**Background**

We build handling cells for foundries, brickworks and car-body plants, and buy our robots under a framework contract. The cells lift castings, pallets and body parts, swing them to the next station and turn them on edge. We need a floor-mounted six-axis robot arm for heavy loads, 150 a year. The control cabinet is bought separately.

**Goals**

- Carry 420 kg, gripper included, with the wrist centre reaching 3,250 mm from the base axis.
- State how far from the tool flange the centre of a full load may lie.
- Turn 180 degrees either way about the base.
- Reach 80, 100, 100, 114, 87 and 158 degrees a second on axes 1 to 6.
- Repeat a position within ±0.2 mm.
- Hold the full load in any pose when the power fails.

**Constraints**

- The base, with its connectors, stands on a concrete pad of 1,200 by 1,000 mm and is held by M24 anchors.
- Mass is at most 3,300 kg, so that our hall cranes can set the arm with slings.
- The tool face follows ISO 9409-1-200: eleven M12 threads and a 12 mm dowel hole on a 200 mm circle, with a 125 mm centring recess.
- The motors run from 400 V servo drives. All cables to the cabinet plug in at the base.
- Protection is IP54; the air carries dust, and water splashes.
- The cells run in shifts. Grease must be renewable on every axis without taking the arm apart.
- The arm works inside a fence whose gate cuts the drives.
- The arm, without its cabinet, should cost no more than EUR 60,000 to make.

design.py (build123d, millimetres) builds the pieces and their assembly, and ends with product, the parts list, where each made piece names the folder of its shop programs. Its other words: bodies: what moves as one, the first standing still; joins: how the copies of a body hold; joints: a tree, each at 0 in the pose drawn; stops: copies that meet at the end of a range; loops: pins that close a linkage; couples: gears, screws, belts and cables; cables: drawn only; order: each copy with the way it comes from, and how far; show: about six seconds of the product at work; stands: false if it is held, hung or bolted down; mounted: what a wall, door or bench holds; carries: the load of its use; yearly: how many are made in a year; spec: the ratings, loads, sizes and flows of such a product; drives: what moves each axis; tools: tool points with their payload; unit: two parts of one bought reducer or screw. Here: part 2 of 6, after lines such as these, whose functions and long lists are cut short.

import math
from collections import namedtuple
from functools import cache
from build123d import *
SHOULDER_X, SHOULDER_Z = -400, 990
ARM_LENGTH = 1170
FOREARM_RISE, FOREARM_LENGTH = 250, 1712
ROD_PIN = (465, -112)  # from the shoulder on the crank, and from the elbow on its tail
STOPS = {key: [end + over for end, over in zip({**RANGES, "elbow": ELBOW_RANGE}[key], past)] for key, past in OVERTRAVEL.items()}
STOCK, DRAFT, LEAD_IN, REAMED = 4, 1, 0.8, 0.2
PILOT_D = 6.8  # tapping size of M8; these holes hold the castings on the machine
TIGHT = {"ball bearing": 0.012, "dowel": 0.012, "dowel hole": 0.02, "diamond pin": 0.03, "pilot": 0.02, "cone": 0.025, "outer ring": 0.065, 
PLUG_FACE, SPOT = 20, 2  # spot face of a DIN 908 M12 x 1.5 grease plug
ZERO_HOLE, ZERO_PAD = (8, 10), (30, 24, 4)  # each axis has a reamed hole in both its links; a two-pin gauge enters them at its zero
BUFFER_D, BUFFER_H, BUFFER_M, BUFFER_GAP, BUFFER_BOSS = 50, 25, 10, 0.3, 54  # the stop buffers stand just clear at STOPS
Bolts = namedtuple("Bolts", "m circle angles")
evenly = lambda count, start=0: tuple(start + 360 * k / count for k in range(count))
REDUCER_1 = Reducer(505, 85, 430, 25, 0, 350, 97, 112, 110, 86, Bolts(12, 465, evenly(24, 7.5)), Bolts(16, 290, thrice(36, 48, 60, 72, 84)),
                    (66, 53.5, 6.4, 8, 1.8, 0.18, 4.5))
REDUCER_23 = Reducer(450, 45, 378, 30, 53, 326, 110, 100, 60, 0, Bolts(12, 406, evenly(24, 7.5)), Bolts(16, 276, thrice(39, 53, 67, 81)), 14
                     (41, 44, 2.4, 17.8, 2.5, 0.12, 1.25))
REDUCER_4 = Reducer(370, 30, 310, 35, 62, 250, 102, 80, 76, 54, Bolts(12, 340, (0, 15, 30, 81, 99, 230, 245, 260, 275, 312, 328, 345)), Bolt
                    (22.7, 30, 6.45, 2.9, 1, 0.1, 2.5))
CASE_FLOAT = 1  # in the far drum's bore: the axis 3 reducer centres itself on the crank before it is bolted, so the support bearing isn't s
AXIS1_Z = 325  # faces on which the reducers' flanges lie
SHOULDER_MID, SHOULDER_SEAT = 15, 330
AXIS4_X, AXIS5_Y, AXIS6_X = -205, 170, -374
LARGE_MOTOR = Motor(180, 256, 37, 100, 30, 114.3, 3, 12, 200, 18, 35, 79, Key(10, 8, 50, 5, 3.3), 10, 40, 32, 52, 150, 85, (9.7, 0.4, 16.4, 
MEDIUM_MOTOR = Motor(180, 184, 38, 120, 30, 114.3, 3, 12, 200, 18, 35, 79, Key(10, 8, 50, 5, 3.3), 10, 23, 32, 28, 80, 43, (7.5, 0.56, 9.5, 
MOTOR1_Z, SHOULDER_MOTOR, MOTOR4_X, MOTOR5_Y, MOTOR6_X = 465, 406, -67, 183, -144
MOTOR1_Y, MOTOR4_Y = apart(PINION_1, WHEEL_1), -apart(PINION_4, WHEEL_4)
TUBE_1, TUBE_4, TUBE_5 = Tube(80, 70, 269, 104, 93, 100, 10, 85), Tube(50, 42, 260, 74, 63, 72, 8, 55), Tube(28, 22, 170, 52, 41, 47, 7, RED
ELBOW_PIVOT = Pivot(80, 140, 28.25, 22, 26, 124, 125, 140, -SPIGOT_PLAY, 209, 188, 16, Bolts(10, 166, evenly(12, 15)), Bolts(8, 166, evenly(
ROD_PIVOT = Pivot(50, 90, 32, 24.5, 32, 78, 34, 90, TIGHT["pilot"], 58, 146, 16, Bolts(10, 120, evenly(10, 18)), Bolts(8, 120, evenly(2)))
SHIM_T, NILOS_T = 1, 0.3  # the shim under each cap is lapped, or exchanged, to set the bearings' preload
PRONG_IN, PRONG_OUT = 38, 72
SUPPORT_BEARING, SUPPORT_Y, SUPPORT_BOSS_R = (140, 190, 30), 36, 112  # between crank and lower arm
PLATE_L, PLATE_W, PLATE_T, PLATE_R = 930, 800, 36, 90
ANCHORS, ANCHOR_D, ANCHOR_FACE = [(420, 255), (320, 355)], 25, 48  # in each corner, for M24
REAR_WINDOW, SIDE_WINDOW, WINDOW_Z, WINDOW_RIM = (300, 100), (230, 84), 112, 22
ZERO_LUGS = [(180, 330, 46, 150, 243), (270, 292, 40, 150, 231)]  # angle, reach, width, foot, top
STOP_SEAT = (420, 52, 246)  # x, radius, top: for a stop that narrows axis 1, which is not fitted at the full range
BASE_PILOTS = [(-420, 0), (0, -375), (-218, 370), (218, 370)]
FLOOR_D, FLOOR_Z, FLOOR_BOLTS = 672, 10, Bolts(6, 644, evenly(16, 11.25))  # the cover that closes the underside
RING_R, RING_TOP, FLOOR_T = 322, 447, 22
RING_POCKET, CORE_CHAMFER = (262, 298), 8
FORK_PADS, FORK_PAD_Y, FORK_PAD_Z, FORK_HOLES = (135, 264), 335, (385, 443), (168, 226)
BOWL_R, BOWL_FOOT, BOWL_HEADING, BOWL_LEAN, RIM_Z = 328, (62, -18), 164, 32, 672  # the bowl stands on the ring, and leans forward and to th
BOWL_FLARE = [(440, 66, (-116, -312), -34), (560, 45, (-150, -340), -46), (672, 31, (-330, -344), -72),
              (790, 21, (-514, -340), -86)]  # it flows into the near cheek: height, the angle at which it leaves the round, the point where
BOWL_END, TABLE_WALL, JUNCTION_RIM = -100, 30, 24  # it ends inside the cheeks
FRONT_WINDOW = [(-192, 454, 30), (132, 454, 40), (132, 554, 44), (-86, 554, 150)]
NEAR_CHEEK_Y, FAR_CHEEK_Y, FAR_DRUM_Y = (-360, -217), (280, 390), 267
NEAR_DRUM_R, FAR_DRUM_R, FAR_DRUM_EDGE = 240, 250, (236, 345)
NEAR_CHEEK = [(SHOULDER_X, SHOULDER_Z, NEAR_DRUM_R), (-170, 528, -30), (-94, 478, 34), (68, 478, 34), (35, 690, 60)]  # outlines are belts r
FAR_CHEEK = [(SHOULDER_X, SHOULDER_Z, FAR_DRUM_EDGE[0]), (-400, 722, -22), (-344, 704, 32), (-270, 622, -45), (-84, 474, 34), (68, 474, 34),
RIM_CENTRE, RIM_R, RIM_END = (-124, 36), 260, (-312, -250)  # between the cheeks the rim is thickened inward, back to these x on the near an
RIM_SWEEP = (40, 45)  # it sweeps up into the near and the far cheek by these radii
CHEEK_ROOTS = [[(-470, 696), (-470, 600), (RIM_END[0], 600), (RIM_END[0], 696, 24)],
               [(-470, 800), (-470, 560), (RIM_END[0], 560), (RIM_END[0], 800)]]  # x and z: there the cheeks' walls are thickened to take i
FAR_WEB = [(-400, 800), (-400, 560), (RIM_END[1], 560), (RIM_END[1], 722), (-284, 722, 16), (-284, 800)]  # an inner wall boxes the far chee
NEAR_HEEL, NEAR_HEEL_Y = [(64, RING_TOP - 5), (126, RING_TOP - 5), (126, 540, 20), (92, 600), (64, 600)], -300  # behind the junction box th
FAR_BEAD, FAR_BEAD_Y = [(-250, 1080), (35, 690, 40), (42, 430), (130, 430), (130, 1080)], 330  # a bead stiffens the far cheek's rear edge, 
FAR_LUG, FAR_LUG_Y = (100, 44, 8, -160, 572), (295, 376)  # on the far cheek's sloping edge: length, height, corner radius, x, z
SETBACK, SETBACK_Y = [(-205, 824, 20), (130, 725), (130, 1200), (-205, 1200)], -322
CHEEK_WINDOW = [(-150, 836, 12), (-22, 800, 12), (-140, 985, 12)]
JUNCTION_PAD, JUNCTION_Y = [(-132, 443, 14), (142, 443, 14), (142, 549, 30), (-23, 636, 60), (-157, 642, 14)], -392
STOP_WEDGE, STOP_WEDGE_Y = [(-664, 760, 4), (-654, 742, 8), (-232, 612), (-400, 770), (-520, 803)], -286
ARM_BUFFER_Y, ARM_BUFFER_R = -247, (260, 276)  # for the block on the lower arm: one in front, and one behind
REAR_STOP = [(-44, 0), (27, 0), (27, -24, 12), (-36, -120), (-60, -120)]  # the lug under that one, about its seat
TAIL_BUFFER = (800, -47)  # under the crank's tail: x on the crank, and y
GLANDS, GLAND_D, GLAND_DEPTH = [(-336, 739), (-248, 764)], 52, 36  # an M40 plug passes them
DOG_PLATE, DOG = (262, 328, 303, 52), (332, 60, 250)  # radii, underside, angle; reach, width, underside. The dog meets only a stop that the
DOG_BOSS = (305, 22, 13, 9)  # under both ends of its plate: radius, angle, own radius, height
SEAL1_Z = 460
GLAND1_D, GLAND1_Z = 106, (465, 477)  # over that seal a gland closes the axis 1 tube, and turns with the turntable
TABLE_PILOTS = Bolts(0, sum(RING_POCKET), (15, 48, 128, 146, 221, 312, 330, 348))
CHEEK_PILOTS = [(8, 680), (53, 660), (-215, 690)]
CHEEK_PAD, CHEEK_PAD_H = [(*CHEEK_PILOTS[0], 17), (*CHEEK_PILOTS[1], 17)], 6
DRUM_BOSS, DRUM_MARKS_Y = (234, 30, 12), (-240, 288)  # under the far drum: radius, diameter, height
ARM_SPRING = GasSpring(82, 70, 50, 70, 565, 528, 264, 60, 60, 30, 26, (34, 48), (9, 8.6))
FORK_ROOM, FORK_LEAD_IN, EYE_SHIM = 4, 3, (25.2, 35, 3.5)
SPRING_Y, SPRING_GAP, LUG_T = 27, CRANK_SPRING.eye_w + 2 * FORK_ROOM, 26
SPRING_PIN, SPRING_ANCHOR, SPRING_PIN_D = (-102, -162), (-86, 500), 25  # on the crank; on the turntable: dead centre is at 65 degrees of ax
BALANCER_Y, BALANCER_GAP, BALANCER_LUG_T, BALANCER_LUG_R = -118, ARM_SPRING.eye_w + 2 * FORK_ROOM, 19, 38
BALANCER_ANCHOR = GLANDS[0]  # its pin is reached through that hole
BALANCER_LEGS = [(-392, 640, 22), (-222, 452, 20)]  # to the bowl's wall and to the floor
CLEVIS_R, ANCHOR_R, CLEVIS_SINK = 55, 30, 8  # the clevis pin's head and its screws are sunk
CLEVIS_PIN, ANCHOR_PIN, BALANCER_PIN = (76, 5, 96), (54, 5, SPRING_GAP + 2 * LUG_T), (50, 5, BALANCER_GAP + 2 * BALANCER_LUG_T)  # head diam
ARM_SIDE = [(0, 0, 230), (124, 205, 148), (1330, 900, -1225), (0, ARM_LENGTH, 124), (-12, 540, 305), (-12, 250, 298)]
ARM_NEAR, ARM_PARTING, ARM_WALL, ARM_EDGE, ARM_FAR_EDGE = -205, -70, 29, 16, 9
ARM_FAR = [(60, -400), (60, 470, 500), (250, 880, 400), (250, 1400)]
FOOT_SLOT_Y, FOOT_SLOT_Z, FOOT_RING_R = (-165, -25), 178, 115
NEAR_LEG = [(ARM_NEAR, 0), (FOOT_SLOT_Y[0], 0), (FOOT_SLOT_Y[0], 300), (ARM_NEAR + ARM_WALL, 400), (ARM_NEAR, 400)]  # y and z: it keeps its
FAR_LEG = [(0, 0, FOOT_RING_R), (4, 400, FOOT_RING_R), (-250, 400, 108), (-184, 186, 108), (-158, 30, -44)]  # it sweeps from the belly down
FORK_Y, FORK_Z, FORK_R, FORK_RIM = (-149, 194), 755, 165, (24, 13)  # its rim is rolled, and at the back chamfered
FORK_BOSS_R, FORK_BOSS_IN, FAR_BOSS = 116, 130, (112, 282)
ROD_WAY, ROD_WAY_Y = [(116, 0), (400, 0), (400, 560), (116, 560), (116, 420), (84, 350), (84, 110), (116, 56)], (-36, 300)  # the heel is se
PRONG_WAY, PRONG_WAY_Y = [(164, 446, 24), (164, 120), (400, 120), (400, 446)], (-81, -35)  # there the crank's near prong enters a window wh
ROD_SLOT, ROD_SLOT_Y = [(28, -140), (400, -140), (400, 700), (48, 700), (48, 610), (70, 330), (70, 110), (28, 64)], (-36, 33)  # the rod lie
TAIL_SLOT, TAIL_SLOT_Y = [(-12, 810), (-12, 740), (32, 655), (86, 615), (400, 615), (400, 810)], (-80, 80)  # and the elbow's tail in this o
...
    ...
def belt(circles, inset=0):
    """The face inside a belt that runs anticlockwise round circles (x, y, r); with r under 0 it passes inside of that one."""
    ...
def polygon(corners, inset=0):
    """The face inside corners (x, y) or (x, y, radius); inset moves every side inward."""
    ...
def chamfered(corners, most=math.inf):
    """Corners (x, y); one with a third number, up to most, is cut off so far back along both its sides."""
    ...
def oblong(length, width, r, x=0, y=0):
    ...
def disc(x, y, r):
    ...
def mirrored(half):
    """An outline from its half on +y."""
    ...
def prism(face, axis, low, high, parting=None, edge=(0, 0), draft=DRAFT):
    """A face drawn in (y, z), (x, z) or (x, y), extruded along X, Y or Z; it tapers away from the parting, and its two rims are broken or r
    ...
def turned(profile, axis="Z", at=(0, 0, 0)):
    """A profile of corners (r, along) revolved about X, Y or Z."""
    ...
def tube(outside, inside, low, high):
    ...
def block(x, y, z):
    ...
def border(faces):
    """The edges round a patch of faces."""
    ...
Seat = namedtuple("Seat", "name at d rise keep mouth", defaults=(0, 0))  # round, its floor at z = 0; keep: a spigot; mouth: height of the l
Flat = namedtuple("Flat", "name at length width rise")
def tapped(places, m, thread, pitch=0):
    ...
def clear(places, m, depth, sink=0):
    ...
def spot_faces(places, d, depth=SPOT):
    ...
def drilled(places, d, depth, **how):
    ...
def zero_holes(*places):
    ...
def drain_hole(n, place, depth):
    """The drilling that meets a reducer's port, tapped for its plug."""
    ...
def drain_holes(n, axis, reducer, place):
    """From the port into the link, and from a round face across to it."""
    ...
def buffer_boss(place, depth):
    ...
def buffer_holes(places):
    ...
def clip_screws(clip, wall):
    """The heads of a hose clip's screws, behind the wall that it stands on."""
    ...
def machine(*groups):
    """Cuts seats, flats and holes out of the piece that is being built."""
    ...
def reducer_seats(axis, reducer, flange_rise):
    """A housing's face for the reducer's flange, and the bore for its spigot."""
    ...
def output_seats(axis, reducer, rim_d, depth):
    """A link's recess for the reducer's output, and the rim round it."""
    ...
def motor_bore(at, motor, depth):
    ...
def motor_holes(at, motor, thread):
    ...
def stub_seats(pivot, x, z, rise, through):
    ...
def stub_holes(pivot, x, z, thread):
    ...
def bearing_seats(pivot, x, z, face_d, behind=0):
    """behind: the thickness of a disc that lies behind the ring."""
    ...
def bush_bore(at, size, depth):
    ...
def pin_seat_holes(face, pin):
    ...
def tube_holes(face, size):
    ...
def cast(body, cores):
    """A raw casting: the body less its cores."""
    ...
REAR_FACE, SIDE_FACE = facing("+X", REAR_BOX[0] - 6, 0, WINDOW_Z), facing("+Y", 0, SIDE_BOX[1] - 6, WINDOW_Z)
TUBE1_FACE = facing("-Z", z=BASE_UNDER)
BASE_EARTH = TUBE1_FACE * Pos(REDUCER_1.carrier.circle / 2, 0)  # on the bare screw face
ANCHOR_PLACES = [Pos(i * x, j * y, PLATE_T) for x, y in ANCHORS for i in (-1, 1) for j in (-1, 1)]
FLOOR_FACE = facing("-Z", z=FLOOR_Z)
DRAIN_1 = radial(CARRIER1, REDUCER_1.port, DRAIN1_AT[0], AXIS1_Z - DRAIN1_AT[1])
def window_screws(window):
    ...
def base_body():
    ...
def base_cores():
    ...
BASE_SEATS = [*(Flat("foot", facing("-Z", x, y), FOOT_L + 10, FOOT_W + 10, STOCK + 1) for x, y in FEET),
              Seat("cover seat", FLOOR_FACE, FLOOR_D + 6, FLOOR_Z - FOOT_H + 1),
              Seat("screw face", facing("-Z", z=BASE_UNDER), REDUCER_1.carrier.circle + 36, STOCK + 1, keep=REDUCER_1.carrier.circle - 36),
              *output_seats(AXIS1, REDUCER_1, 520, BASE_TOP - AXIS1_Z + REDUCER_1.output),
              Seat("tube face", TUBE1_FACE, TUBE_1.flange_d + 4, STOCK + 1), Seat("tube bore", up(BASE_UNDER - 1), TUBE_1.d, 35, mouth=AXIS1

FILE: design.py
BASE_HOLES = [*clear(carrier_bolts(CARRIER1, REDUCER_1), 16, 36), *drilled(ANCHOR_PLACES, ANCHOR_D, PLATE_T + 2), *drilled(ANCHOR_PLACES, ANCHOR_FACE, SPOT, flat=True),
              *tapped([Pos(x, y, PLATE_T) for x, y in BASE_PILOTS], 8, PLATE_T + 3), *tapped([Pos(STOP_SEAT[0], 0, STOP_SEAT[2])], 20, 36), *tube_holes(TUBE1_FACE, TUBE_1), *tapped([BASE_EARTH], 6, 14),
              *tapped([REAR_FACE * Pos(p) for p in window_screws(REAR_WINDOW)], 6, 12), *tapped([SIDE_FACE * Pos(p) for p in window_screws(SIDE_WINDOW)], 6, 12),
              *tapped(circle_of(FLOOR_FACE, FLOOR_BOLTS), FLOOR_BOLTS.m, 12), *drain_holes(1, CARRIER1, REDUCER_1, DRAIN_1), *zero_holes(facing("-X", 2 - ZERO_LUGS[0][1], 0, ZERO_LUGS[0][4] - 15))]


def make_base():
    with BuildPart() as base:
        add(cast(base_body(), base_cores()))
        machine(BASE_SEATS, BASE_HOLES)
    return base.part


# ======== Turntable

DRUMS = [SHOULDER * axis for axis in (AXIS2, AXIS3)]
BOWL_AT = Pos(*BOWL_FOOT, RING_TOP) * Rot(0, 0, BOWL_HEADING) * Rot(0, BOWL_LEAN, 0)
DRUM_SEAT, DRUM_BORE = REDUCER_23.flange_t, REDUCER_23.nose + 3
DRUM_DEPTH = SHOULDER_MID - SHOULDER_SEAT - NEAR_CHEEK_Y[0] + DRUM_SEAT
lugs = lambda y, gap, t: [(y - gap / 2 - t, y - gap / 2), (y + gap / 2, y + gap / 2 + t)]
LUG_Y, BALANCER_LUG_Y = lugs(SPRING_Y, SPRING_GAP, LUG_T), lugs(BALANCER_Y, BALANCER_GAP, BALANCER_LUG_T)
BUFFER_ROOM = BUFFER_H + BUFFER_GAP
lost_to_draft = lambda run: abs(run) * math.tan(math.radians(DRAFT))
TAIL_RISE = Vector(TAIL_RELIEF[2][:2]) - Vector(TAIL_RELIEF[1][:2])
TAIL_SLOPE = math.degrees(math.atan2(TAIL_RISE.Y, TAIL_RISE.X))  # of the crank's underside
TABLE_BUFFERS = [*(SHOULDER * Rot(0, -end, 0) * Pos(face + side * (BUFFER_ROOM - lost_to_draft(ARM_BUFFER_Y + BUFFER_D / 2 - ARM_NEAR - 5)), ARM_BUFFER_Y, r) * Rot(0, -90 * side, 0)
                   for side, end, face, r in zip((-1, 1), STOPS[2][::-1], (STOP_BLOCK[0][0], STOP_BLOCK[1][0]), ARM_BUFFER_R)),
                 SHOULDER * Rot(0, -STOPS[3][0], 0) * Pos(*TAIL_BUFFER, TAIL_RELIEF[1][1] + (TAIL_BUFFER[0] - TAIL_RELIEF[1][0]) * TAIL_RISE.Y / TAIL_RISE.X) * Rot(0, -TAIL_SLOPE, 0) * up(-BUFFER_ROOM)]
DRUM_MARKS = [SHOULDER * facing("-X", -r - ZERO_PAD[2], y) for r, y in zip((NEAR_DRUM_R, FAR_DRUM_R), DRUM_MARKS_Y)]
GLAND_PLACES = [facing("-Y", GLANDS[0][0], NEAR_CHEEK_Y[0], GLANDS[0][1]), facing("+Y", GLANDS[1][0], FAR_CHEEK_Y[1], GLANDS[1][1])]
JUNCTION_SCREWS = [(-120, 456), (4, 455), (130, 456), (130, 545), (-25, 621), (-143, 629)]
CHEEK_SCREWS = [(-155, 831), (-30, 807), (-138, 968)]
GREASE_1 = [Pos(x, y, RING_TOP - SPOT) for x, y in ((150, -70), (-150, -100))]
DOG_SECTOR = [(0, 0), *((-500, side * 500 * math.tan(math.radians(DOG_PLATE[3] / 2))) for side in (1, -1))]
ANCHOR_FACE_AT = facing("-Y", SPRING_ANCHOR[0], LUG_Y[0][0], SPRING_ANCHOR[1])
BALANCER_FOOT = facing("-Y", BALANCER_ANCHOR[0], BALANCER_LUG_Y[0][0], BALANCER_ANCHOR[1])
GUIDE_AT = SHOULDER * Pos(0, HOSE_Y) * Rot(0, 90 - GUIDE_LEAN, 0) * up(-CLIP_H - GUIDE[3])  # its x runs down the hose, and z = 0 is the face on which it lies


def bowl(inset=0, top=RIM_Z, end=BOWL_END, far=FAR_CHEEK_Y[1] - 6):
    return BOWL_AT * tube(2 * (BOWL_R - inset), 0, -300, 700) & block((-700, end), (-400, far), (RING_TOP - 5, top))


def on_bowl(angle, z):
    low, high = [(BOWL_AT * Rot(0, 0, angle) * Pos(BOWL_R - 0.5, 0, h)).position for h in (0, 1)]
    p = low + (high - low) * ((z - low.Z) / (high.Z - low.Z))
    return Vector(p.X, p.Y)


def flare_section(z, leaves, end, heading):
    start, end = on_bowl(leaves, z), Vector(end)
    reach = (end - start).length / 3
    with BuildSketch(mode=Mode.PRIVATE) as face:
        with BuildLine():
            Bezier(start, start + (on_bowl(leaves + 1, z) - on_bowl(leaves - 1, z)).normalized() * reach, end - Vector(reach, 0).rotate(Axis.Z, heading), end)
            Polyline(end, (BOWL_END, NEAR_CHEEK_Y[1] - TABLE_WALL), start)
        make_face()
    return up(z) * face.sketch.face()


def flared_bowl():
    near, far, top = NEAR_CHEEK_Y[1] - 1, FAR_CHEEK_Y[0] + 1, BOWL_FLARE[-1][0] + 60
    with BuildPart(mode=Mode.PRIVATE) as body:
        loft([flare_section(*row) for row in BOWL_FLARE])
        add(bowl(top=RIM_Z + RIM_SWEEP[1] + 2))
        add(prism(polygon([(near, RIM_Z, RIM_SWEEP[0]), (far, RIM_Z, RIM_SWEEP[1]), (far, top), (near, top)]), "X", -700, 0), mode=Mode.SUBTRACT)
        add([block((x, 100), y, (RIM_Z, top)) for x, y in zip(RIM_END, ((NEAR_CHEEK_Y[1] - TABLE_WALL, 0), (0, 500)))], mode=Mode.SUBTRACT)
        add(Pos(RIM_CENTRE) * tube(2 * RIM_R, 0, RIM_Z, top) & block((-600, 100), (0, 500), (0, top)), mode=Mode.SUBTRACT)
    return body.part


def fork_lugs(outline, spans):
    """Two lugs, with a lead-in on the rims that face each other."""
    return [prism(outline, "Y", *y, edge=edge) for y, edge in zip(spans, ((0, FORK_LEAD_IN), (FORK_LEAD_IN, 0)))]


@cache
def turntable_body():
    shoulder = (SHOULDER_X, 0, SHOULDER_Z)
    with BuildPart() as table:
        add(turned([(0, AXIS1_Z - STOCK), (RING_R - STOCK, AXIS1_Z - STOCK), (RING_R, AXIS1_Z), (RING_R + 3, RING_TOP), (0, RING_TOP)]))
        add([prism(oblong(FORK_PADS[1] - FORK_PADS[0], FORK_PAD_Z[1] - FORK_PAD_Z[0], 6, side * sum(FORK_PADS) / 2, sum(FORK_PAD_Z) / 2), "Y", -FORK_PAD_Y, FORK_PAD_Y) for side in (-1, 1)])
        add(flared_bowl())
        add(prism(belt(NEAR_CHEEK), "Y", *NEAR_CHEEK_Y, edge=(10, 4)) - prism(polygon(SETBACK), "Y", NEAR_CHEEK_Y[0] - 1, SETBACK_Y).cut(DRUMS[0] * tube(2 * NEAR_DRUM_R + 1, 0, -60, 60)))
        add(prism(belt(FAR_CHEEK), "Y", *FAR_CHEEK_Y, edge=(4, 5)))
        add(turned([(0, FAR_DRUM_Y), (FAR_DRUM_R, FAR_DRUM_Y, 5), (FAR_DRUM_R, FAR_DRUM_EDGE[1]), (FAR_DRUM_EDGE[0] + 2, FAR_CHEEK_Y[1]), (0, FAR_CHEEK_Y[1])], "Y", shoulder))
        add(prism(polygon(JUNCTION_PAD), "Y", JUNCTION_Y - STOCK, -250))
        add(prism(polygon(STOP_WEDGE), "Y", STOP_WEDGE_Y, NEAR_CHEEK_Y[1] - 2, edge=(3, 3)))
        add(tube(2 * DOG_PLATE[1], 2 * DOG_PLATE[0] - 6, DOG_PLATE[2], AXIS1_Z) & prism(polygon(DOG_SECTOR), "Z", 0, AXIS1_Z))
        add(prism(oblong(DOG[0] - DOG_PLATE[0], DOG[1] + 16, 14, -(DOG[0] + DOG_PLATE[0]) / 2 - 3), "Z", DOG[2], DOG_PLATE[2] + 5, DOG_PLATE[2] + 5, (5, 0), 8))
        add([at * prism(oblong(*ZERO_PAD[:2], 6), "Z", -3 * ZERO_PAD[2], 0) for at in DRUM_MARKS])
        add(prism(belt(CHEEK_PAD), "Y", NEAR_CHEEK_Y[0] - CHEEK_PAD_H, NEAR_CHEEK_Y[0] + 14, edge=(3, 0)))
        add(prism(disc(SHOULDER_X, SHOULDER_Z - DRUM_BOSS[0], DRUM_BOSS[1] / 2), "Y", FAR_DRUM_Y - DRUM_BOSS[2], FAR_DRUM_Y + 10, edge=(3, 0)))
        add(prism(oblong(*FAR_LUG), "Y", *FAR_LUG_Y, edge=(3, 3)))
        r, angle, own, high = DOG_BOSS
        add([Rot(0, 0, side * angle) * prism(disc(-r, 0, own), "Z", DOG_PLATE[2] - high, DOG_PLATE[2] + 2, edge=(3, 0)) for side in (-1, 1)])
        add(buffer_boss(TABLE_BUFFERS[0], 12))
        add(TABLE_BUFFERS[1] * prism(polygon(REAR_STOP), "Y", -BUFFER_BOSS / 2, BUFFER_BOSS / 2 - 2))
    return table.part

@cache
def turntable_cores():
    motor_pad = LARGE_MOTOR.side + 1
    with BuildPart() as room:  # between and inside the cheeks
        rim = Pos(RIM_CENTRE) * tube(1000, 2 * RIM_R, RING_TOP, 700)
        add(bowl(TABLE_WALL, RIM_Z + 6, BOWL_END + TABLE_WALL, FAR_CHEEK_Y[0] + 3) - [rim & block((-600, x), y, (0, 800)) for x, y in zip(RIM_END, ((-500, 0), (0, 500)))])
        add(block((BOWL_END, 300), (NEAR_CHEEK_Y[1] - 3, FAR_CHEEK_Y[0] + 3), (RING_TOP, 700)))
        add(prism(disc(0, 0, RING_R - TABLE_WALL - 4), "Z", RING_TOP, 500) & block((-400, NEAR_HEEL[0][0]), (-400, FAR_CHEEK_Y[0] + 3), (0, 700)))
        near = prism(belt(NEAR_CHEEK, TABLE_WALL), "Y", NEAR_CHEEK_Y[0] + TABLE_WALL, NEAR_CHEEK_Y[1] + 1)
        add(near - prism(polygon(SETBACK, -TABLE_WALL), "Y", NEAR_CHEEK_Y[0], SETBACK_Y + TABLE_WALL - 6) - DRUMS[0] * tube(2 * NEAR_DRUM_R + 12, 0, -100, 200) - prism(polygon(CHEEK_ROOTS[0]), "Y", -400, 0))
        far = prism(belt(FAR_CHEEK, TABLE_WALL), "Y", FAR_CHEEK_Y[0] - 1, FAR_CHEEK_Y[1] - TABLE_WALL)
        add((far + prism(polygon([(-110, FAR_CHEEK_Y[0] - 1), (120, FAR_CHEEK_Y[0] - 1), (120, FAR_CHEEK_Y[1] - TABLE_WALL), (-110, FAR_CHEEK_Y[1] - TABLE_WALL, 30)]), "Z", 480, 1000)) - DRUMS[1] * tube(2 * FAR_DRUM_R - 6, 0, -100, 200) - prism(polygon(CHEEK_ROOTS[1]), "Y", 0, 400))
        add([prism(polygon(FAR_BEAD), "Y", FAR_BEAD_Y, 400), prism(polygon(FAR_WEB), "Y", FAR_CHEEK_Y[0] - 1, FAR_CHEEK_Y[0] + TABLE_WALL)], mode=Mode.SUBTRACT)
        add(prism(polygon(FRONT_WINDOW), "X", -480, -200))
        add([at * tube(GLAND_D + 2, 0, -depth, -TABLE_WALL + 2) for at, depth in zip(GLAND_PLACES, (150, 130))])
        add(prism(polygon(JUNCTION_PAD, JUNCTION_RIM), "Y", JUNCTION_Y - 50, -230))
        add(prism(polygon(CHEEK_WINDOW), "Y", SETBACK_Y - 30, SETBACK_Y + TABLE_WALL + 5))
        add(block((-600, 400), (-500, 500), (0, RING_TOP)), mode=Mode.SUBTRACT)
    with BuildPart() as bosses:  # what stands on the floor
        add(prism(oblong(motor_pad, motor_pad, 16, 0, MOTOR1_Y), "Z", RING_TOP - 5, MOTOR1_Z + STOCK))
        add(tube(TUBE_1.seal_d + 22, 0, RING_TOP - 5, GLAND1_Z[1]))
        add(prism(polygon(NEAR_HEEL), "Y", NEAR_HEEL_Y, NEAR_CHEEK_Y[1] - 3))
        x, z = SPRING_ANCHOR
        add(fork_lugs(belt([(x, z, ANCHOR_R), (x - 30, RING_TOP - 10, 10), (x + 20, RING_TOP - 10, 10)]), LUG_Y))
        add(fork_lugs(belt([(*BALANCER_ANCHOR, BALANCER_LUG_R), BALANCER_LEGS[0]]), BALANCER_LUG_Y))
        add([prism(belt([(*BALANCER_ANCHOR, BALANCER_LUG_R - FORK_LEAD_IN - 1), BALANCER_LEGS[1]]), "Y", *y) for y in BALANCER_LUG_Y])
        add(GUIDE_AT * block((GUIDE_SCREWS[0] - 14, GUIDE[1] + 8), (BALANCER_LUG_Y[1][1] - HOSE_Y - 2, GUIDE[2] / 2 + 4), (-52, 0)))
        add(block((-600, -300), (-200, 0), (RING_TOP, RIM_Z + 6)) - bowl(6, RIM_Z + 7), mode=Mode.SUBTRACT)
        add(buffer_boss(TABLE_BUFFERS[2], 44) & block((0, 400), (-200, 200), (RING_TOP - 5, 600)))
    with BuildPart() as gears:
        floor, c = RING_TOP - FLOOR_T, CORE_CHAMFER
        bore, step = REDUCER_1.body_d / 2 - STOCK, AXIS1_Z + REDUCER_1.spigot + 2
        add(turned([(0, AXIS1_Z - 50), (bore, AXIS1_Z - 50), (bore, step), (bore - 4, floor - c), (bore - 4 - c, floor), (0, floor)]))
        add(Pos(0, MOTOR1_Y) * turned([(0, 364), (62 - c / 2, 364), (62, 364 + c / 2), (62, floor - c), (LARGE_MOTOR.spigot_d / 2 - STOCK, floor), (LARGE_MOTOR.spigot_d / 2 - STOCK, MOTOR1_Z + 10), (0, MOTOR1_Z + 10)]))
        add(tube(TUBE_1.bush_d - 2 * STOCK, 0, floor - 5, GLAND1_Z[1] + 10))
    inner, outer = RING_POCKET
    pocket = turned([(inner, AXIS1_Z - 40), (outer, AXIS1_Z - 40), (outer, floor - c), (outer - c, floor), (inner + c, floor), (inner, floor - c)]) - prism(polygon(DOG_SECTOR), "Z", 0, AXIS1_Z)
    bore, flange = REDUCER_23.body_d / 2 - STOCK, REDUCER_23.flange_d / 2 + 2 - STOCK
    drums = [at * turned([(0, -90), (flange, -90), (flange, DRUM_SEAT - STOCK), (bore, DRUM_SEAT - STOCK), (bore, 130), (0, 130)]) for at in DRUMS]
    glands = [at * tube(GLAND_D - 2 * STOCK, 0, -GLAND_DEPTH - 1, 10) for at in GLAND_PLACES]
    return [room.part - bosses.part, gears.part, pocket, *drums, *glands], bosses.part


def turntable_casting():
    cores, bosses = turntable_cores()
    return cast(turntable_body() + bosses, cores)


GLAND1_T, SEAL1_DEPTH = GLAND1_Z[1] - GLAND1_Z[0], GLAND1_Z[0] - SEAL1_Z + TUBE_1.seal_t
TURNTABLE_SEATS = [*reducer_seats(AXIS1, REDUCER_1, STOCK + 1),
                   Flat("motor face", MOTOR1 * FLIP, LARGE_MOTOR.side + 5, LARGE_MOTOR.side + 5, STOCK + 1), motor_bore(MOTOR1, LARGE_MOTOR, 42),
                   Seat("gland bore", up(GLAND1_Z[0]), GLAND1_D, GLAND1_T + 1, mouth=GLAND1_T),
                   Seat("seal bore", up(SEAL1_Z - TUBE_1.seal_t), TUBE_1.seal_d, SEAL1_DEPTH + 1, mouth=SEAL1_DEPTH), bush_bore(up(SEAL1_Z - TUBE_1.seal_t), TUBE_1, 26),
                   *(s for at, play in zip(DRUMS, (0, CASE_FLOAT)) for s in (Seat("reducer face", at * up(DRUM_SEAT) * FLIP, REDUCER_23.flange_d + 4, DRUM_DEPTH + 1),
                                                                            Seat("reducer bore", at * up(DRUM_SEAT + DRUM_BORE) * FLIP, REDUCER_23.body_d + play, DRUM_BORE + 1, mouth=DRUM_BORE))),
                   Flat("junction face", facing("-Y", -8, JUNCTION_Y, 542), 320, 220, STOCK + 1)]
TURNTABLE_HOLES = [*tapped(circle_of(AXIS1, REDUCER_1.case), 12, 30), *motor_holes(MOTOR1, LARGE_MOTOR, 24),
                   *(h for at in DRUMS for h in tapped([p * FLIP for p in circle_of(at * up(DRUM_SEAT), REDUCER_23.case)], 12, 30)),
                   *tapped([facing(way, i * x, side * FORK_PAD_Y, sum(FORK_PAD_Z) / 2) for way, side in SIDES for i in (-1, 1) for x in FORK_HOLES], 16, 30),
                   *pin_seat_holes(ANCHOR_FACE_AT, ANCHOR_PIN), *pin_seat_holes(BALANCER_FOOT, BALANCER_PIN), *zero_holes(facing("-X", 2 - DOG[0], 0, DOG[2] + 18), *DRUM_MARKS),
                   *drilled(GLAND_PLACES, GLAND_D, GLAND_DEPTH, flat=True), *buffer_holes(TABLE_BUFFERS), *tapped([GUIDE_AT * Pos(x, 0) for x in GUIDE_SCREWS], 8, 16), *spot_faces(GREASE_1, PLUG_FACE), *tapped(GREASE_1, 12, FLOOR_T + 3, 1.5),
                   *tapped([facing("-Y", x, JUNCTION_Y, z) for x, z in JUNCTION_SCREWS] + [facing("-Y", x, SETBACK_Y, z) for x, z in CHEEK_SCREWS], 5, 12),
                   *drilled(circle_of(up(RING_TOP), TABLE_PILOTS), PILOT_D, FLOOR_T + 4),
                   *drilled([facing(way, x, y, z) for way, y in (("-Y", NEAR_CHEEK_Y[0] - CHEEK_PAD_H), ("+Y", FAR_CHEEK_Y[1])) for x, z in CHEEK_PILOTS], PILOT_D, FAR_CHEEK_Y[1] - FAR_BEAD_Y + 4)]


def make_turntable():
    with BuildPart() as table:
        add(turntable_casting())
        machine(TURNTABLE_SEATS, TURNTABLE_HOLES)
    return table.part


# ======== Lower arm

ARM_PILOTS = [(x + side * ARM_PAD_PITCH / 2, z) for x, z in ARM_PADS for side in (-1, 1)]
BALANCER_HEAD = facing("-Y", SIDE_HOLE[0], BALANCER_LUG_Y[0][0], SIDE_HOLE[1])
ARM_BUFFER = Pos((up(ARM_LENGTH) * Rot(0, -STOPS["elbow"][0], 0) * Pos(ROD_PIN[0], 0, ROD_PIN[1])).position) * facing("+X", -ROD_EYE_R - BUFFER_ROOM)  # the rod's upper eye meets it
ARM_MARK = facing("-X", -NEAR_DRUM_R - ZERO_PAD[2], -181)
ARM_CLIP_AT = facing("-Y", ARM_CLIP[0], ARM_FAR[0][0] - ARM_WALL, ARM_CLIP[1]) * Rot(0, 0, 90)
ARM_ROW_PLACES = [facing("-Y", ARM_ROW[0] + k * ARM_ROW_PITCH, ARM_NEAR, ARM_ROW[1]) for k in (0, -2, -1, 1, 2)]
DRAIN_2 = radial(AXIS2, REDUCER_23.port, ARM_SIDE[0][2] - 1.5, REDUCER_23.output + 24)


def arm_plan(inset=0):
    return prism(polygon([(-300, -400), *ARM_FAR, (-300, 1400)], inset), "X", -500, 500)


def fork_gap(grown=0):
    return prism(polygon([(FORK_Y[0], FORK_Z, FORK_R), (FORK_Y[1], FORK_Z, FORK_R), (FORK_Y[1], 1400), (FORK_Y[0], 1400)], -grown), "X", -380, 380)


def rod_way(grown=0):
    with BuildPart(mode=Mode.PRIVATE) as way:
        add([prism(polygon(corners, -grown), "Y", near - grown, far + grown) for corners, (near, far) in ((ROD_WAY, ROD_WAY_Y), (ROD_SLOT, ROD_SLOT_Y), (TAIL_SLOT, TAIL_SLOT_Y))])
    return way.part


@cache
def arm_body():
    with BuildPart() as arm:
        add(prism(belt(ARM_SIDE), "Y", ARM_NEAR, ARM_FAR[-1][0] + 20, ARM_PARTING))
        add(arm_plan(), mode=Mode.INTERSECT)
        fillet(arm.faces().sort_by(Axis.Y)[0].edges(), ARM_EDGE)
        chamfer(border([f for f in arm.faces() if f.normal_at().Y > 0.5 and f.center().Y > 0]), ARM_FAR_EDGE)
        add(fork_gap(), mode=Mode.SUBTRACT)
        rim = Compound(border([f for f in arm.faces() if abs(f.normal_at().X) < 1e-6 and FORK_Y[0] - 1 < f.center().Y < FORK_Y[1] + 1 and f.center().Z > FORK_Z - 1]))
        on_rim = lambda shape: [e for e in shape.edges() if rim.distance_to(e @ 0.5) < 0.01]
        behind = block((40, 400), (-300, 300), (FORK_Z - 40, ARM_LENGTH - 40))
        back = (arm.part & behind).solid()
        add(behind, mode=Mode.SUBTRACT)
        fillet(on_rim(arm), FORK_RIM[0])
        add(back.chamfer(FORK_RIM[1], None, on_rim(back)))
        add([prism(disc(0, ARM_LENGTH, FORK_BOSS_R - 20), "Y", *y) for y in ((FORK_Y[0] - 1, -FORK_BOSS_IN), (FORK_BOSS_IN, FORK_Y[1] + 1))])
        add(prism(disc(*SIDE_HOLE[:2], BALANCER_LUG_R + 2), "Y", BALANCER_LUG_Y[0][1], BALANCER_LUG_Y[1][1]))
        add(prism(disc(0, ARM_LENGTH, FORK_BOSS_R), "Y", -ELBOW_PIVOT.seat - ELBOW_PIVOT.cap_t, ARM_NEAR + 10, ARM_NEAR + 10, (5, 0)))
        add(prism(disc(0, ARM_LENGTH, FAR_BOSS[0]), "Y", ARM_FAR[-1][0] - 20, FAR_BOSS[1], ARM_FAR[-1][0] - 20, (0, 3)))
        add(prism(disc(0, 0, REDUCER_23.carrier_d / 2 + 21), "Y", ARM_NEAR - 7 - STOCK, ARM_NEAR + 5, ARM_NEAR + 5, draft=5))
        add(prism(polygon(STOP_BLOCK), "Y", STOP_BLOCK_Y, ARM_NEAR + 5, ARM_NEAR + 5, (3, 0)) - prism(disc(0, 0, NEAR_DRUM_R + 10), "Y", -300, ARM_NEAR + 6, ARM_NEAR + 6, draft=-DRAFT))
        add([prism(oblong(*ARM_PAD[:2], 12, x, z), "Y", ARM_NEAR - ARM_PAD[2], ARM_NEAR + 2, ARM_NEAR + 2, draft=10) for x, z in ARM_PADS])
        x, y, _ = ARM_MARK.position
        add(prism(oblong(*ZERO_PAD[:2], 6, x + ZERO_PAD[0] / 2), "Y", y - ZERO_PAD[0] / 2, FOOT_SLOT_Y[0], FOOT_SLOT_Y[0], (3, 0)))
        add(prism(disc(0, 0, SUPPORT_BOSS_R), "Y", ARM_FAR[0][0] - 5, SUPPORT_Y + SUPPORT_BEARING[2] + STOCK, ARM_FAR[0][0] - 5, draft=5))
    return arm.part


@cache
def arm_cores():
    x, z, d = SIDE_HOLE
    (outer, near), (far, inner) = BALANCER_LUG_Y
    slot_r = (FOOT_SLOT_Y[1] - FOOT_SLOT_Y[0]) / 2
    relief = lambda grown: block((-400, 400), (FOOT_SLOT_Y[1] - 1, 100), (-300, 260)) - prism(belt(FAR_LEG, grown), "Y", FOOT_SLOT_Y[1] - 2, 101)
    with BuildPart() as room:
        add(prism(belt(ARM_SIDE, ARM_WALL + 2), "Y", ARM_NEAR + ARM_WALL, 300))
        add(arm_plan(ARM_WALL), mode=Mode.INTERSECT)
        add(block((-500, 500), (-300, 300), (FOOT_SLOT_Z - slot_r, 900)), mode=Mode.INTERSECT)
        add([fork_gap(ARM_WALL), rod_way(ARM_WALL), relief(ARM_WALL), prism(polygon(NEAR_LEG), "X", -500, 500)], mode=Mode.SUBTRACT)
        add(Pos(*HOSE_HOLE[:2]) * tube(HOSE_HOLE[2], 0, FORK_Z - 60, FORK_Z + 60))
        add(prism(disc(x, z, d / 2 + 16), "Y", ARM_NEAR, near), mode=Mode.SUBTRACT)
        add(Pos(x, 0, z) * prism(polygon(BALANCER_WAY), "Y", *(BALANCER_Y + side * (ARM_SPRING.rod_d / 2 + 4) for side in (-1, 1))))
        add(prism(belt([(x, z, ARM_SPRING.rod_eye_d / 2 + 4), (x, z - 60, 46)]), "Y", near, far))
    with BuildPart() as foot:
        add(prism(belt([(FOOT_SLOT_Y[0] + slot_r, z, slot_r) for z in (-235, FOOT_SLOT_Z - slot_r)]), "X", -380, 380))
        add(relief(0))
        add(prism(disc(0, 0, SUPPORT_BEARING[1] / 2 - 8), "Y", FOOT_SLOT_Y[1] - 1, 100))
    with BuildPart() as fork:
        add(prism(disc(0, ARM_LENGTH, ELBOW_PIVOT.pilot_d / 2 - STOCK), "Y", -280, 300))
        add(prism(disc(0, ARM_LENGTH, ELBOW_PIVOT.cap_d / 2 + 2 - STOCK), "Y", ELBOW_PIVOT.seat + STOCK, 300))
    return [room.part, foot.part, fork.part, rod_way() - buffer_boss(ARM_BUFFER, 60), prism(polygon(PRONG_WAY), "Y", *PRONG_WAY_Y), prism(disc(x, z, d / 2), "Y", ARM_NEAR - 40, outer - STOCK)]


ARM_SEATS = [*output_seats(AXIS2, REDUCER_23, REDUCER_23.carrier_d + 54, 7), *stub_seats(ELBOW_PIVOT, 0, ARM_LENGTH, FAR_BOSS[1] - ELBOW_PIVOT.seat + 1, ELBOW_PIVOT.seat - FORK_BOSS_IN + 1),
             Seat("pin face", BALANCER_HEAD, BALANCER_PIN[0] + 4, STOCK + 1), Seat("ring face", facing("+Y", y=SUPPORT_Y + SUPPORT_BEARING[2]), 2 * SUPPORT_BOSS_R + 8, STOCK + 1),
             Seat("support bearing", facing("+Y", y=SUPPORT_Y), SUPPORT_BEARING[1] - TIGHT["outer ring"], SUPPORT_BEARING[2] + 1, mouth=SUPPORT_BEARING[2])]
ARM_HOLES = [*tapped(carrier_bolts(AXIS2, REDUCER_23), 16, 44), *dowel_holes(AXIS2, REDUCER_23), *stub_holes(ELBOW_PIVOT, 0, ARM_LENGTH, 26),
             *pin_seat_holes(BALANCER_HEAD, BALANCER_PIN), *buffer_holes([ARM_BUFFER]), *zero_holes(ARM_MARK), *drain_holes(2, AXIS2, REDUCER_23, DRAIN_2),
             *drilled(ARM_ROW_PLACES[:1], 12, 16, reamed=True), *tapped(ARM_ROW_PLACES[1:], 8, 14), *clear(clip_screws(ARM_CLIP_AT, ARM_WALL), CLIP_BOLTS.m, ARM_WALL + 2),
             *tapped([facing("-Y", x, ARM_NEAR - ARM_PAD[2], z) for x, z in ARM_PILOTS], 8, 16),
             *drilled([facing("-Y", x, ARM_NEAR - ARM_PAD[2], z) for x, z in ARM_PILOTS], PILOT_D, 68),
             *drilled([facing("+Y", x, 250 if z > FORK_Z else 105, z) for x, z in ARM_PILOTS], PILOT_D, 60)]


def make_lower_arm():
    with BuildPart() as arm:
        add(cast(arm_body(), arm_cores()))
        machine(ARM_SEATS, ARM_HOLES)
    return arm.part


# ======== Crank, counterweights and rod

CLEVIS_FACE = facing("-Y", SPRING_PIN[0], LUG_Y[0][0] + CLEVIS_SINK, SPRING_PIN[1])
HUB_CAP_AT = facing("-Y", HUB_BOSS[0], HUB_BOSS[2] + SPOT, HUB_BOSS[1])
DRAIN_3 = port_of(AXIS3, REDUCER_23) * Rot(0, HUB_DRAIN[2], 0) * up(HUB_DRAIN[1])


def clevis():
    """Both lugs and their bridge in one block, which flows into the hub."""
    with BuildPart(mode=Mode.PRIVATE) as lug:
        add(prism(belt(CLEVIS), "Y", LUG_Y[0][0], LUG_Y[1][1], edge=(5, 0)))
        add(prism(disc(0, 0, FOOT_RING_R + 5), "Y", LUG_Y[0][0] - 1, HUB[0][1] + 2), mode=Mode.SUBTRACT)
        loft([Plane.XZ.offset(-y) * belt(circles) for y, circles in ((LUG_Y[1][1], CLEVIS), (CLEVIS_ROOT_Y, CLEVIS_ROOT))], ruled=True)
    return lug.part


@cache
def crank_body():
    with BuildPart() as crank:
        add(turned(HUB, "Y"))
        add(prism(disc(0, 0, SUPPORT_BEARING[0] / 2 + STOCK), "Y", SUPPORT_Y - STOCK, HUB[0][1] + 1))
        add(prism(belt(CRANK_WEB, 3), "Y", 0, 150) & turned(CRANK_WEB_PLAN, "Y"))
        add(prism(polygon(WEB_POCKET), "Y", WEB_FLOOR_Y, 150, edge=(6, 0)), mode=Mode.SUBTRACT)
        add(prism(belt(CRANK_TAIL), "Y", -PRONG_OUT - STOCK, PRONG_OUT + STOCK, 0, (6, 6)) & turned(KEEL_PLAN, "Y"))
        add(prism(polygon(TAIL_RELIEF), "Y", -100, 100), mode=Mode.SUBTRACT)
        add(clevis())
        add(prism(disc(*HUB_BOSS[:2], HUB_BOSS[3] / 2), "Y", HUB_BOSS[2], 225, edge=(4, 0)))
        add(DRAIN_3 * turned([(0, -60), (HUB_DRAIN[0] / 2, -60), (HUB_DRAIN[0] / 2, 0, 4), (0, 0)]))
    return crank.part


@cache
def crank_cores():
    with BuildPart() as tail:
        add(prism(polygon(CRANK_GAP), "Y", -PRONG_IN, PRONG_IN))
        add(prism(polygon(KEEL_RELIEF), "Y", -PRONG_OUT - 20, KEEL_RELIEF_Y))
        add(prism(disc(*ROD_PIN, ROD_PIVOT.pilot_d / 2 - STOCK), "Y", -110, 110))
        add(prism(disc(*TAIL_END[:2], TAIL_EYE_D / 2), "Y", -110, 110))
    swing = Pos(SPRING_PIN[0], 0, SPRING_PIN[1]) * prism(polygon([(*c, 12) for c in CLEVIS_GAP]), "Y", LUG_Y[0][1], LUG_Y[1][0])
    d, start, end = CLEVIS_HOLLOW
    way = Vector(end) - start
    hollow = Plane(start, z_dir=way).location * turned([(0, -10), (d / 2 - 12, -10), (d / 2, 4), (d / 2, way.length), (0, way.length)])
    return [turned(chamfered(HUB_ROOM), "Y") + hollow - DRAIN_3 * tube(30, 0, 12 - HUB_DRAIN[1], 0), tail.part, swing, HUB_CAP_AT * tube(HUB_CAP[0] + 1, 0, 0, 24)]

CRANK_SEATS = [*output_seats(AXIS3, REDUCER_23, 392, 7), *stub_seats(ROD_PIVOT, *ROD_PIN, 32, ROD_PIVOT.seat - PRONG_IN + 1),
               Seat("journal end", facing("-Y", y=SUPPORT_Y), SUPPORT_BEARING[0] + 16, STOCK + 1),
               Seat("journal", facing("-Y", y=SUPPORT_Y + SUPPORT_BEARING[2]), SUPPORT_BEARING[0] + 44, SUPPORT_BEARING[2] + 1, keep=SUPPORT_BEARING[0] + TIGHT["cone"]),
               Seat("clevis face", CLEVIS_FACE, CLEVIS_PIN[0] + 4, CLEVIS_SINK + 1),
               *(Flat("weight face", facing(way, 880, side * PRONG_OUT, 5), 320, 220, STOCK + 1) for way, side in SIDES)]
CRANK_HOLES = [*tapped(carrier_bolts(AXIS3, REDUCER_23), 16, 44), *dowel_holes(AXIS3, REDUCER_23), *stub_holes(ROD_PIVOT, *ROD_PIN, 23),
               *pin_seat_holes(CLEVIS_FACE, CLEVIS_PIN), *zero_holes(facing("-X", -HUB[3][0], 230)),
               *clear([facing("+Y", x, PRONG_OUT, z) for x, z in WEIGHT_BOLTS], 20, 2 * PRONG_OUT + 2),
               *drilled([facing(way, x, side * PRONG_OUT, z) for way, side in SIDES for x, z in WEIGHT_DOWELS], *WEIGHT_PIN_HOLE, reamed=True),
               drain_hole(3, DRAIN_3, HUB_DRAIN[1] + 4), *tapped([HUB_CAP_AT], 8, 16),
               *drilled([facing("+Y", x, WEB_FLOOR_Y, z) for x, z in CRANK_PILOTS[:2]], PILOT_D, WEB_FLOOR_Y - PRONG_IN + 2),
               *drilled([facing(way, x, side * (PRONG_OUT + STOCK), z) for way, side in SIDES for x, z in CRANK_PILOTS[2:]], PILOT_D, 42)]


def make_crank():
    with BuildPart() as crank:
        add(cast(crank_body(), crank_cores()))
        machine(CRANK_SEATS, CRANK_HOLES)
    return crank.part


def weight_boss(side):
    (x0, z0, _), (x1, z1, _) = WEIGHT[0], WEIGHT[-1]
    return Pos((x0 + x1) / 2, side * WEIGHT_BOSS[0], (z0 + z1) / 2) * Rot(0, -math.degrees(math.atan2(z1 - z0, x1 - x0)), 0)


@cache
def weight_body(side):
    inner, parting, outer = WEIGHT_Y
    with BuildPart() as weight:
        add(prism(polygon(WEIGHT), "Y", parting, outer, parting, (0, 11)))
        loft([Plane.XZ.offset(-y) * polygon(corners) for y, corners in ((parting, WEIGHT), (inner - STOCK, WEIGHT_NECK))], ruled=True)
        add(weight_boss(1) * turned([(0, -10), (WEIGHT_BOSS[1] / 2 + 3, -10), (WEIGHT_BOSS[1] / 2, WEIGHT_BOSS[2], 4), (0, WEIGHT_BOSS[2])]))
    return weight.part if side > 0 else mirror(weight.part, Plane.XZ, mode=Mode.PRIVATE)


@cache
def weight_cores(side):
    """A pocket from the rear keeps the walls thin enough to pour"""
    corners = [(822, 38, 12), (898, -81, 14), (1030, -81), (1030, 93), (930, 85, 12)]
    return [prism(polygon(corners), "Y", *sorted((side * (WEIGHT_Y[0] + WEIGHT_WALL + 16), side * (WEIGHT_Y[2] - WEIGHT_WALL))))]


def weight_features(side):
    way = "+Y" if side < 0 else "-Y"
    face = lambda x, z: facing(way, x, side * WEIGHT_Y[0], z)
    inner, outer, half = [face(x, z) for x, z in WEIGHT_BOLTS], [facing("+Y", x, WEIGHT_Y[2], z) for x, z in WEIGHT_BOLTS], (WEIGHT_Y[2] - WEIGHT_Y[0]) / 2 + 4
    bolts = tapped(inner, 20, 40) if side < 0 else clear(inner, 20, half) + clear(outer, 20, half) + drilled(outer, *WEIGHT_SINK, flat=True)
    return [Flat("seat", face(830, 20), 200, 210, STOCK + 1)], [*bolts, *drilled([face(x, z) for x, z in WEIGHT_DOWELS], *WEIGHT_PIN_HOLE, reamed=True), *tapped([weight_boss(side) * up(WEIGHT_BOSS[2])], 16, 28)]


def make_weight(side):
    with BuildPart() as weight:
        add(cast(weight_body(side), weight_cores(side)))
        machine(*weight_features(side))
    return weight.part


def make_near_counterweight():
    return make_weight(-1)


def make_far_counterweight():
    return make_weight(1)


@cache
def rod_body():
    flank = 4400
    sweep = [(side * (ROD_WAIST + flank), ARM_LENGTH / 2, -flank) for side in (1, -1)]
    with BuildPart() as rod:
        add(prism(belt([(0, 0, ROD_EYE_R - 2), sweep[0], (0, ARM_LENGTH, ROD_EYE_R - 2), sweep[1]]), "Y", -ROD_T / 2, ROD_T / 2, 0, (6, 6), 2))
        add([prism(disc(0, z, ROD_EYE_R), "Y", -ROD_PIVOT.face - STOCK, ROD_PIVOT.face + STOCK, 0, draft=2) for z in (0, ARM_LENGTH)])
    return rod.part


def rod_cores():
    return [prism(disc(0, z, ROD_PIVOT.shoulder_d / 2), "Y", -70, 70) for z in (0, ARM_LENGTH)]


ROD_SEATS = [s for z in (0, ARM_LENGTH) for s in bearing_seats(ROD_PIVOT, 0, z, 2 * ROD_EYE_R + 8)]
ROD_DRILLED = [*drilled([facing("-Y", 0, -ROD_T / 2, z) for z in ROD_HOLES], PILOT_D, ROD_T + 2),
               *(hole._replace(sink=ROD_HOLE_SINK) for hole in tapped([facing("-Y", 0, -ROD_T / 2, z) for z in ROD_HOLES], 8, 16))]


def make_rod():
    with BuildPart() as rod:
        add(cast(rod_body(), rod_cores()))
        machine(ROD_SEATS, ROD_DRILLED)
    return rod.part


# ======== Elbow housing

ON_AXIS4 = up(FOREARM_RISE)
GREASE_4 = [ON_AXIS4 * facing("+X", ELBOW_DRUM[-1][1] - SPOT, y, z) for y, z in ((0, 115), (108, -20))]

CASE4_REAR = [p * FLIP for p in circle_of(AXIS4 * up(AXIS4_X - ELBOW_DRUM[-1][1]), REDUCER_4.case)]
CASE4_LOW, CASE4_SUNK = [p for p in CASE4_REAR if p.position.Z < -100], [p for p in CASE4_REAR if p.position.Z > -100]  # the two inside the channel stand on bosses


ELBOW_BUFFER = Pos(ROD_PIN[0], 0, ROD_PIN[1]) * Rot(0, STOPS["elbow"][1], 0) * Pos(-ROD_BUFFER[1], 0, -ROD_BUFFER[0]) * Rot(0, 90 + ROD_BUFFER[2], 0) * up(-BUFFER_ROOM)
ELBOW_CLIP_AT = facing("-Y", ELBOW_CLIP[0], ELBOW_RIB_Y[0], ELBOW_CLIP[1]) * Rot(0, 0, 90)


@cache
def elbow_rib():
    with BuildPart() as rib:
        add(prism(polygon(RIB_FOOT), "X", ELBOW_RIB[0][0], 200))
        add(prism(polygon([(-200, 0), (240, 0), (240, 60), (150, 140), (120, 200), (-200, 200)]), "Y", 0, 150), mode=Mode.INTERSECT)
        add(prism(polygon(mirrored(ELBOW_PLAN), 1), "Z", 0, 300), mode=Mode.INTERSECT)
        add(prism(polygon(ELBOW_RIB), "Y", *ELBOW_RIB_Y, edge=(6, 0)))
    return rib.part


@cache
def elbow_body(full=0):
    with BuildPart() as elbow:
        add(prism(belt(ELBOW_SIDE), "Y", -ELBOW_PLAN[0][1] - 10, ELBOW_PLAN[0][1] + 10))
        add(prism(polygon(mirrored(ELBOW_PLAN)), "Z", -300, 300), mode=Mode.INTERSECT)
        chamfer(border([f for f in elbow.faces() if abs(f.normal_at().Y) > 0.5]), ELBOW_EDGE)
        add(skirted_drum(full))
        add(prism(disc(0, 0, 96), "Y", -ELBOW_PIVOT.face - STOCK, ELBOW_PIVOT.face + STOCK, 0))
        add(prism(disc(*ELBOW_KNOB), "Y", -PRONG_OUT - 6, PRONG_OUT + 6, 0, (5, 5)))
        add(prism(disc(*ELBOW_LUG[:3]), "Y", -ELBOW_LUG[3], ELBOW_LUG[3], 0, (3, 3)))
        add(prism(belt(ELBOW_PAD), "Y", -PRONG_OUT - 12, PRONG_OUT + 12, 0, (3, 3)))
        add(elbow_rib())
        add(drum_bosses())
    return elbow.part


def skirted_drum(full):
    (r, front, edge), (_, rear, rounding), wall = *ELBOW_DRUM[1:3], ELBOW_PLAN[0][1] - 0.5
    y = wall + SKIRT_R
    z = FOREARM_RISE - math.sqrt((r + SKIRT_R + 1) ** 2 - y ** 2)
    outline = belt([(0, FOREARM_RISE, r), (-y, z, -SKIRT_R), (60 - wall, 0, 60), (wall - 60, 0, 60), (y, z, -SKIRT_R)])
    return prism(outline, "X", front, rear + full, edge=(edge, rounding)) & block((-300, 0), (-300, 300), (ELBOW_SIDE[0][1], 500))


@cache
def drum_bosses():
    side = MEDIUM_MOTOR.side
    with BuildPart() as drum:
        add(prism(disc(MOTOR4_Y, 0, 82), "X", -165, MOTOR4_X - 10, edge=(25, 0)))
        add(prism(oblong(side, side, 12, MOTOR4_Y), "X", MOTOR4_X - 20, MOTOR4_X + STOCK))
        add(prism(disc(0, 0, TUBE_4.seal_d / 2 + 8), "X", ELBOW_CAVITY_X, SEAL4_X + STOCK))
        add([at * turned([(0, -60), (16, -60), (15, 0, 2), (0, 0)]) for at in CASE4_LOW])
    return ON_AXIS4 * drum.part


@cache
def elbow_cores():
    with BuildPart() as channel:
        add(prism(polygon(ELBOW_ROOM), "Y", -100, 100))
        add(prism(polygon(mirrored(ELBOW_ROOM_PLAN)), "Z", -300, 300), mode=Mode.INTERSECT)
        add([ON_AXIS4 * turned(chamfered([*ELBOW_DRUM[:2], (*ELBOW_DRUM[2][:2], DRUM_UNDER), ELBOW_DRUM[3]]), "X"), *drum_bosses().solids()], mode=Mode.SUBTRACT)
        add(elbow_rib(), mode=Mode.SUBTRACT)
        add(prism(disc(0, 0, ELBOW_PIVOT.shoulder_d / 2), "Y", -170, 170))
    with BuildPart() as gap:
        add(prism(polygon(ELBOW_GAP), "Y", -PRONG_IN, PRONG_IN))
        add(ELBOW_BUFFER * tube(BUFFER_BOSS + 4, 0, 0, 20))
        add(prism(disc(*ROD_PIN, ROD_PIVOT.pilot_d / 2 - STOCK), "Y", -110, 110))
    with BuildPart() as gears:
        bore, flange = REDUCER_4.body_d / 2 - STOCK, REDUCER_4.flange_d / 2 + 2 - STOCK
        add(turned([(0, -260), (flange, -260), (flange, AXIS4_X - STOCK), (bore, AXIS4_X - STOCK), (bore, ELBOW_CAVITY_X, 6), (TUBE_4.bush_d / 2 - STOCK, ELBOW_CAVITY_X), (TUBE_4.bush_d / 2 - STOCK, -50), (0, -50)], "X"))
        add(turned([(0, -166), (MEDIUM_MOTOR.spigot_d / 2 - 10, -166, 6), (MEDIUM_MOTOR.spigot_d / 2 - STOCK, -100), (MEDIUM_MOTOR.spigot_d / 2 - STOCK, -30), (0, -30)], "X", (0, MOTOR4_Y, 0)))
    recesses = [facing(way, ROD_PIN[0], side * ROD_PIVOT.seat, ROD_PIN[1]) * tube(ROD_PIVOT.cap_d + 4 - 2 * STOCK, 0, STOCK, 40) for way, side in SIDES]
    return [channel.part, gap.part, ON_AXIS4 * gears.part, *recesses]


ELBOW_CLIP_SCREWS = clip_screws(ELBOW_CLIP_AT, ELBOW_RIB_Y[1] - ELBOW_RIB_Y[0])
CASE4_GRIP, DRUM_LENGTH = 85, ELBOW_DRUM[-1][1] - AXIS4_X
ELBOW_SEATS = [*reducer_seats(ON_AXIS4 * AXIS4, REDUCER_4, 14), Flat("motor face", ON_AXIS4 * MOTOR4 * FLIP, MEDIUM_MOTOR.side + 10, MEDIUM_MOTOR.side + 10, STOCK + 1), motor_bore(ON_AXIS4 * MOTOR4, MEDIUM_MOTOR, 12),
               Seat("seal boss", ON_AXIS4 * facing("+X", SEAL4_X), TUBE_4.seal_d + 18, STOCK + 1),
               Seat("seal bore", ON_AXIS4 * facing("+X", SEAL4_X - TUBE_4.seal_t), TUBE_4.seal_d, TUBE_4.seal_t + 1, mouth=TUBE_4.seal_t), bush_bore(ON_AXIS4 * facing("+X", SEAL4_X - TUBE_4.seal_t), TUBE_4, 25),
               *bearing_seats(ELBOW_PIVOT, 0, 0, 198, SHIM_T), *stub_seats(ROD_PIVOT, *ROD_PIN, 16, ROD_PIVOT.seat - PRONG_IN + 1)]
ELBOW_HOLES = [*clear([ON_AXIS4 * p for p in CASE4_SUNK], 12, DRUM_LENGTH + 2, DRUM_LENGTH - CASE4_GRIP), *clear([ON_AXIS4 * p for p in CASE4_LOW], 12, DRUM_LENGTH + 2), *motor_holes(ON_AXIS4 * MOTOR4, MEDIUM_MOTOR, 24),
               *stub_holes(ROD_PIVOT, *ROD_PIN, 23), *buffer_holes([ELBOW_BUFFER]), *spot_faces(GREASE_4, PLUG_FACE), *tapped(GREASE_4, 12, 23, 1.5), *tapped([facing(way, ELBOW_LUG[0], side * ELBOW_LUG[3], ELBOW_LUG[1]) for way, side in SIDES], 12, 20),
               *drilled([facing(way, x, side * (92 if x > 0 else ELBOW_PLAN[0][1]), z) for way, side in SIDES for x, z in ELBOW_PILOTS], PILOT_D, 48),
               *drilled([facing("+Y", x, ELBOW_RIB_Y[1], z) for x, z in RIB_PILOTS], PILOT_D, 26),
               *clear(ELBOW_CLIP_SCREWS, CLIP_BOLTS.m, ELBOW_RIB_Y[1] - ELBOW_RIB_Y[0] + 2),
               *zero_holes(*(ON_AXIS4 * facing(way, AXIS4_X + 9, side * ELBOW_DRUM[1][0]) for way, side in SIDES))]  # the near one is the pointer's mark


def make_elbow_housing():
    with BuildPart() as elbow:
        add(cast(elbow_body(), elbow_cores()))
        machine(ELBOW_SEATS, ELBOW_HOLES)
    return elbow.part


# ======== Forearm and wrist cheek

ROOT = facing("+X", ROOT_X)
DRAIN_ACCESS = radial(AXIS4, REDUCER_4.port, ROOT_R, AXIS4_X - DRAIN4_X)
ROOT_PILOTS = circle_of(facing("+X", ROOT_WEB_X), Bolts(8, 146, evenly(16, 11.25)))
PAD_FACES = [facing("-Y", x, PAD_Y) for x in PADS_X]
SMALL_PAD_HOLES = [facing("-Y", SMALL_PAD[0], SMALL_PAD[3], z) for z in (-24, 24)]
TOP_BOSSES, TOP_BOSS_Z = (-790, -1120), 140
HOLDER_Y = CHEEK_Y[0] - CHEEK_FLANGE_T + 1
FOREARM_CLIP_AT = facing("-Y", *FOREARM_CLIP[:2])
FOREARM_CLIP_SCREWS = clip_screws(FOREARM_CLIP_AT, FOREARM_CLIP[2] - FOREARM_CLIP[1])


@cache
def forearm_body():
    with BuildPart() as forearm:
        add(turned(FOREARM, "X"))
        add(prism(belt(CHEEK_SIDE), "Y", 0, JOINT_Y + STOCK) & block((FOREARM_TIP, 0), (0, 200), (-200, 200)))
        add(block((FOREARM_TIP - 1, -1000), (JOINT_Y + STOCK, 300), (-200, 200)), mode=Mode.SUBTRACT)
        add([prism(oblong(*PAD, x), "Y", PAD_Y - STOCK, -90) for x in PADS_X])
        add(prism(oblong(*SMALL_PAD[1:3], 14, SMALL_PAD[0]), "Y", SMALL_PAD[3], -100, edge=(3, 0)))
        add([prism(oblong(70, 34, 14, x), "Z", 112, TOP_BOSS_Z, 112, draft=8) for x in TOP_BOSSES])
    return forearm.part


@cache
def forearm_cores():
    with BuildPart() as room:
        add(turned(FOREARM_ROOM, "X"))
        add(block((FOREARM_TIP - 30, -1080), (HOLDER_Y, 300), (-200, 200)), mode=Mode.SUBTRACT)
        add(FOREARM_CLIP_AT * prism(oblong(CLIP_FOOT[0] + 4, CLIP_FOOT[1] + 2, 8), "Z", -60, 0, -60), mode=Mode.SUBTRACT)
        add(facing("+X", ROOT_WEB_X) * tube(ROOT_SPIGOT[0], ROOT_HOLE_D, -ROOT_WEB_T, 0), mode=Mode.SUBTRACT)
        add(prism(disc(0, 0, ROOT_SPIGOT[0] / 2 - STOCK), "X", ROOT_RIM_X, -240))
        add([prism(oblong(*PAD_WINDOW, x), "Y", PAD_Y - 40, -70) for x in PADS_X])
        add(prism(belt(POCKET), "Y", -20, JOINT_Y + 40))
    return [room.part, prism(polygon(SCOOP), "Z", -190, 190)]


FOREARM_SEATS = [Seat("root face", ROOT, 430, STOCK + 1), Seat("root bore", facing("+X", ROOT_RIM_X - 1), ROOT_SPIGOT[0], ROOT_X - ROOT_RIM_X + 2, mouth=ROOT_X - ROOT_RIM_X + 1),
                 Flat("cheek face", facing("+Y", -1310, JOINT_Y), 480, 310, STOCK + 1), *(Flat("pad", at, PAD[0] + 10, PAD[1] + 10, STOCK + 10) for at in PAD_FACES),
                 Flat("zero plate", facing("-Y", -350, ZERO_PLATE_Y), 130, 110, STOCK + 2), Flat("clip screws", facing("+Y", *FOREARM_CLIP[::2]), 60, 26, 12)]
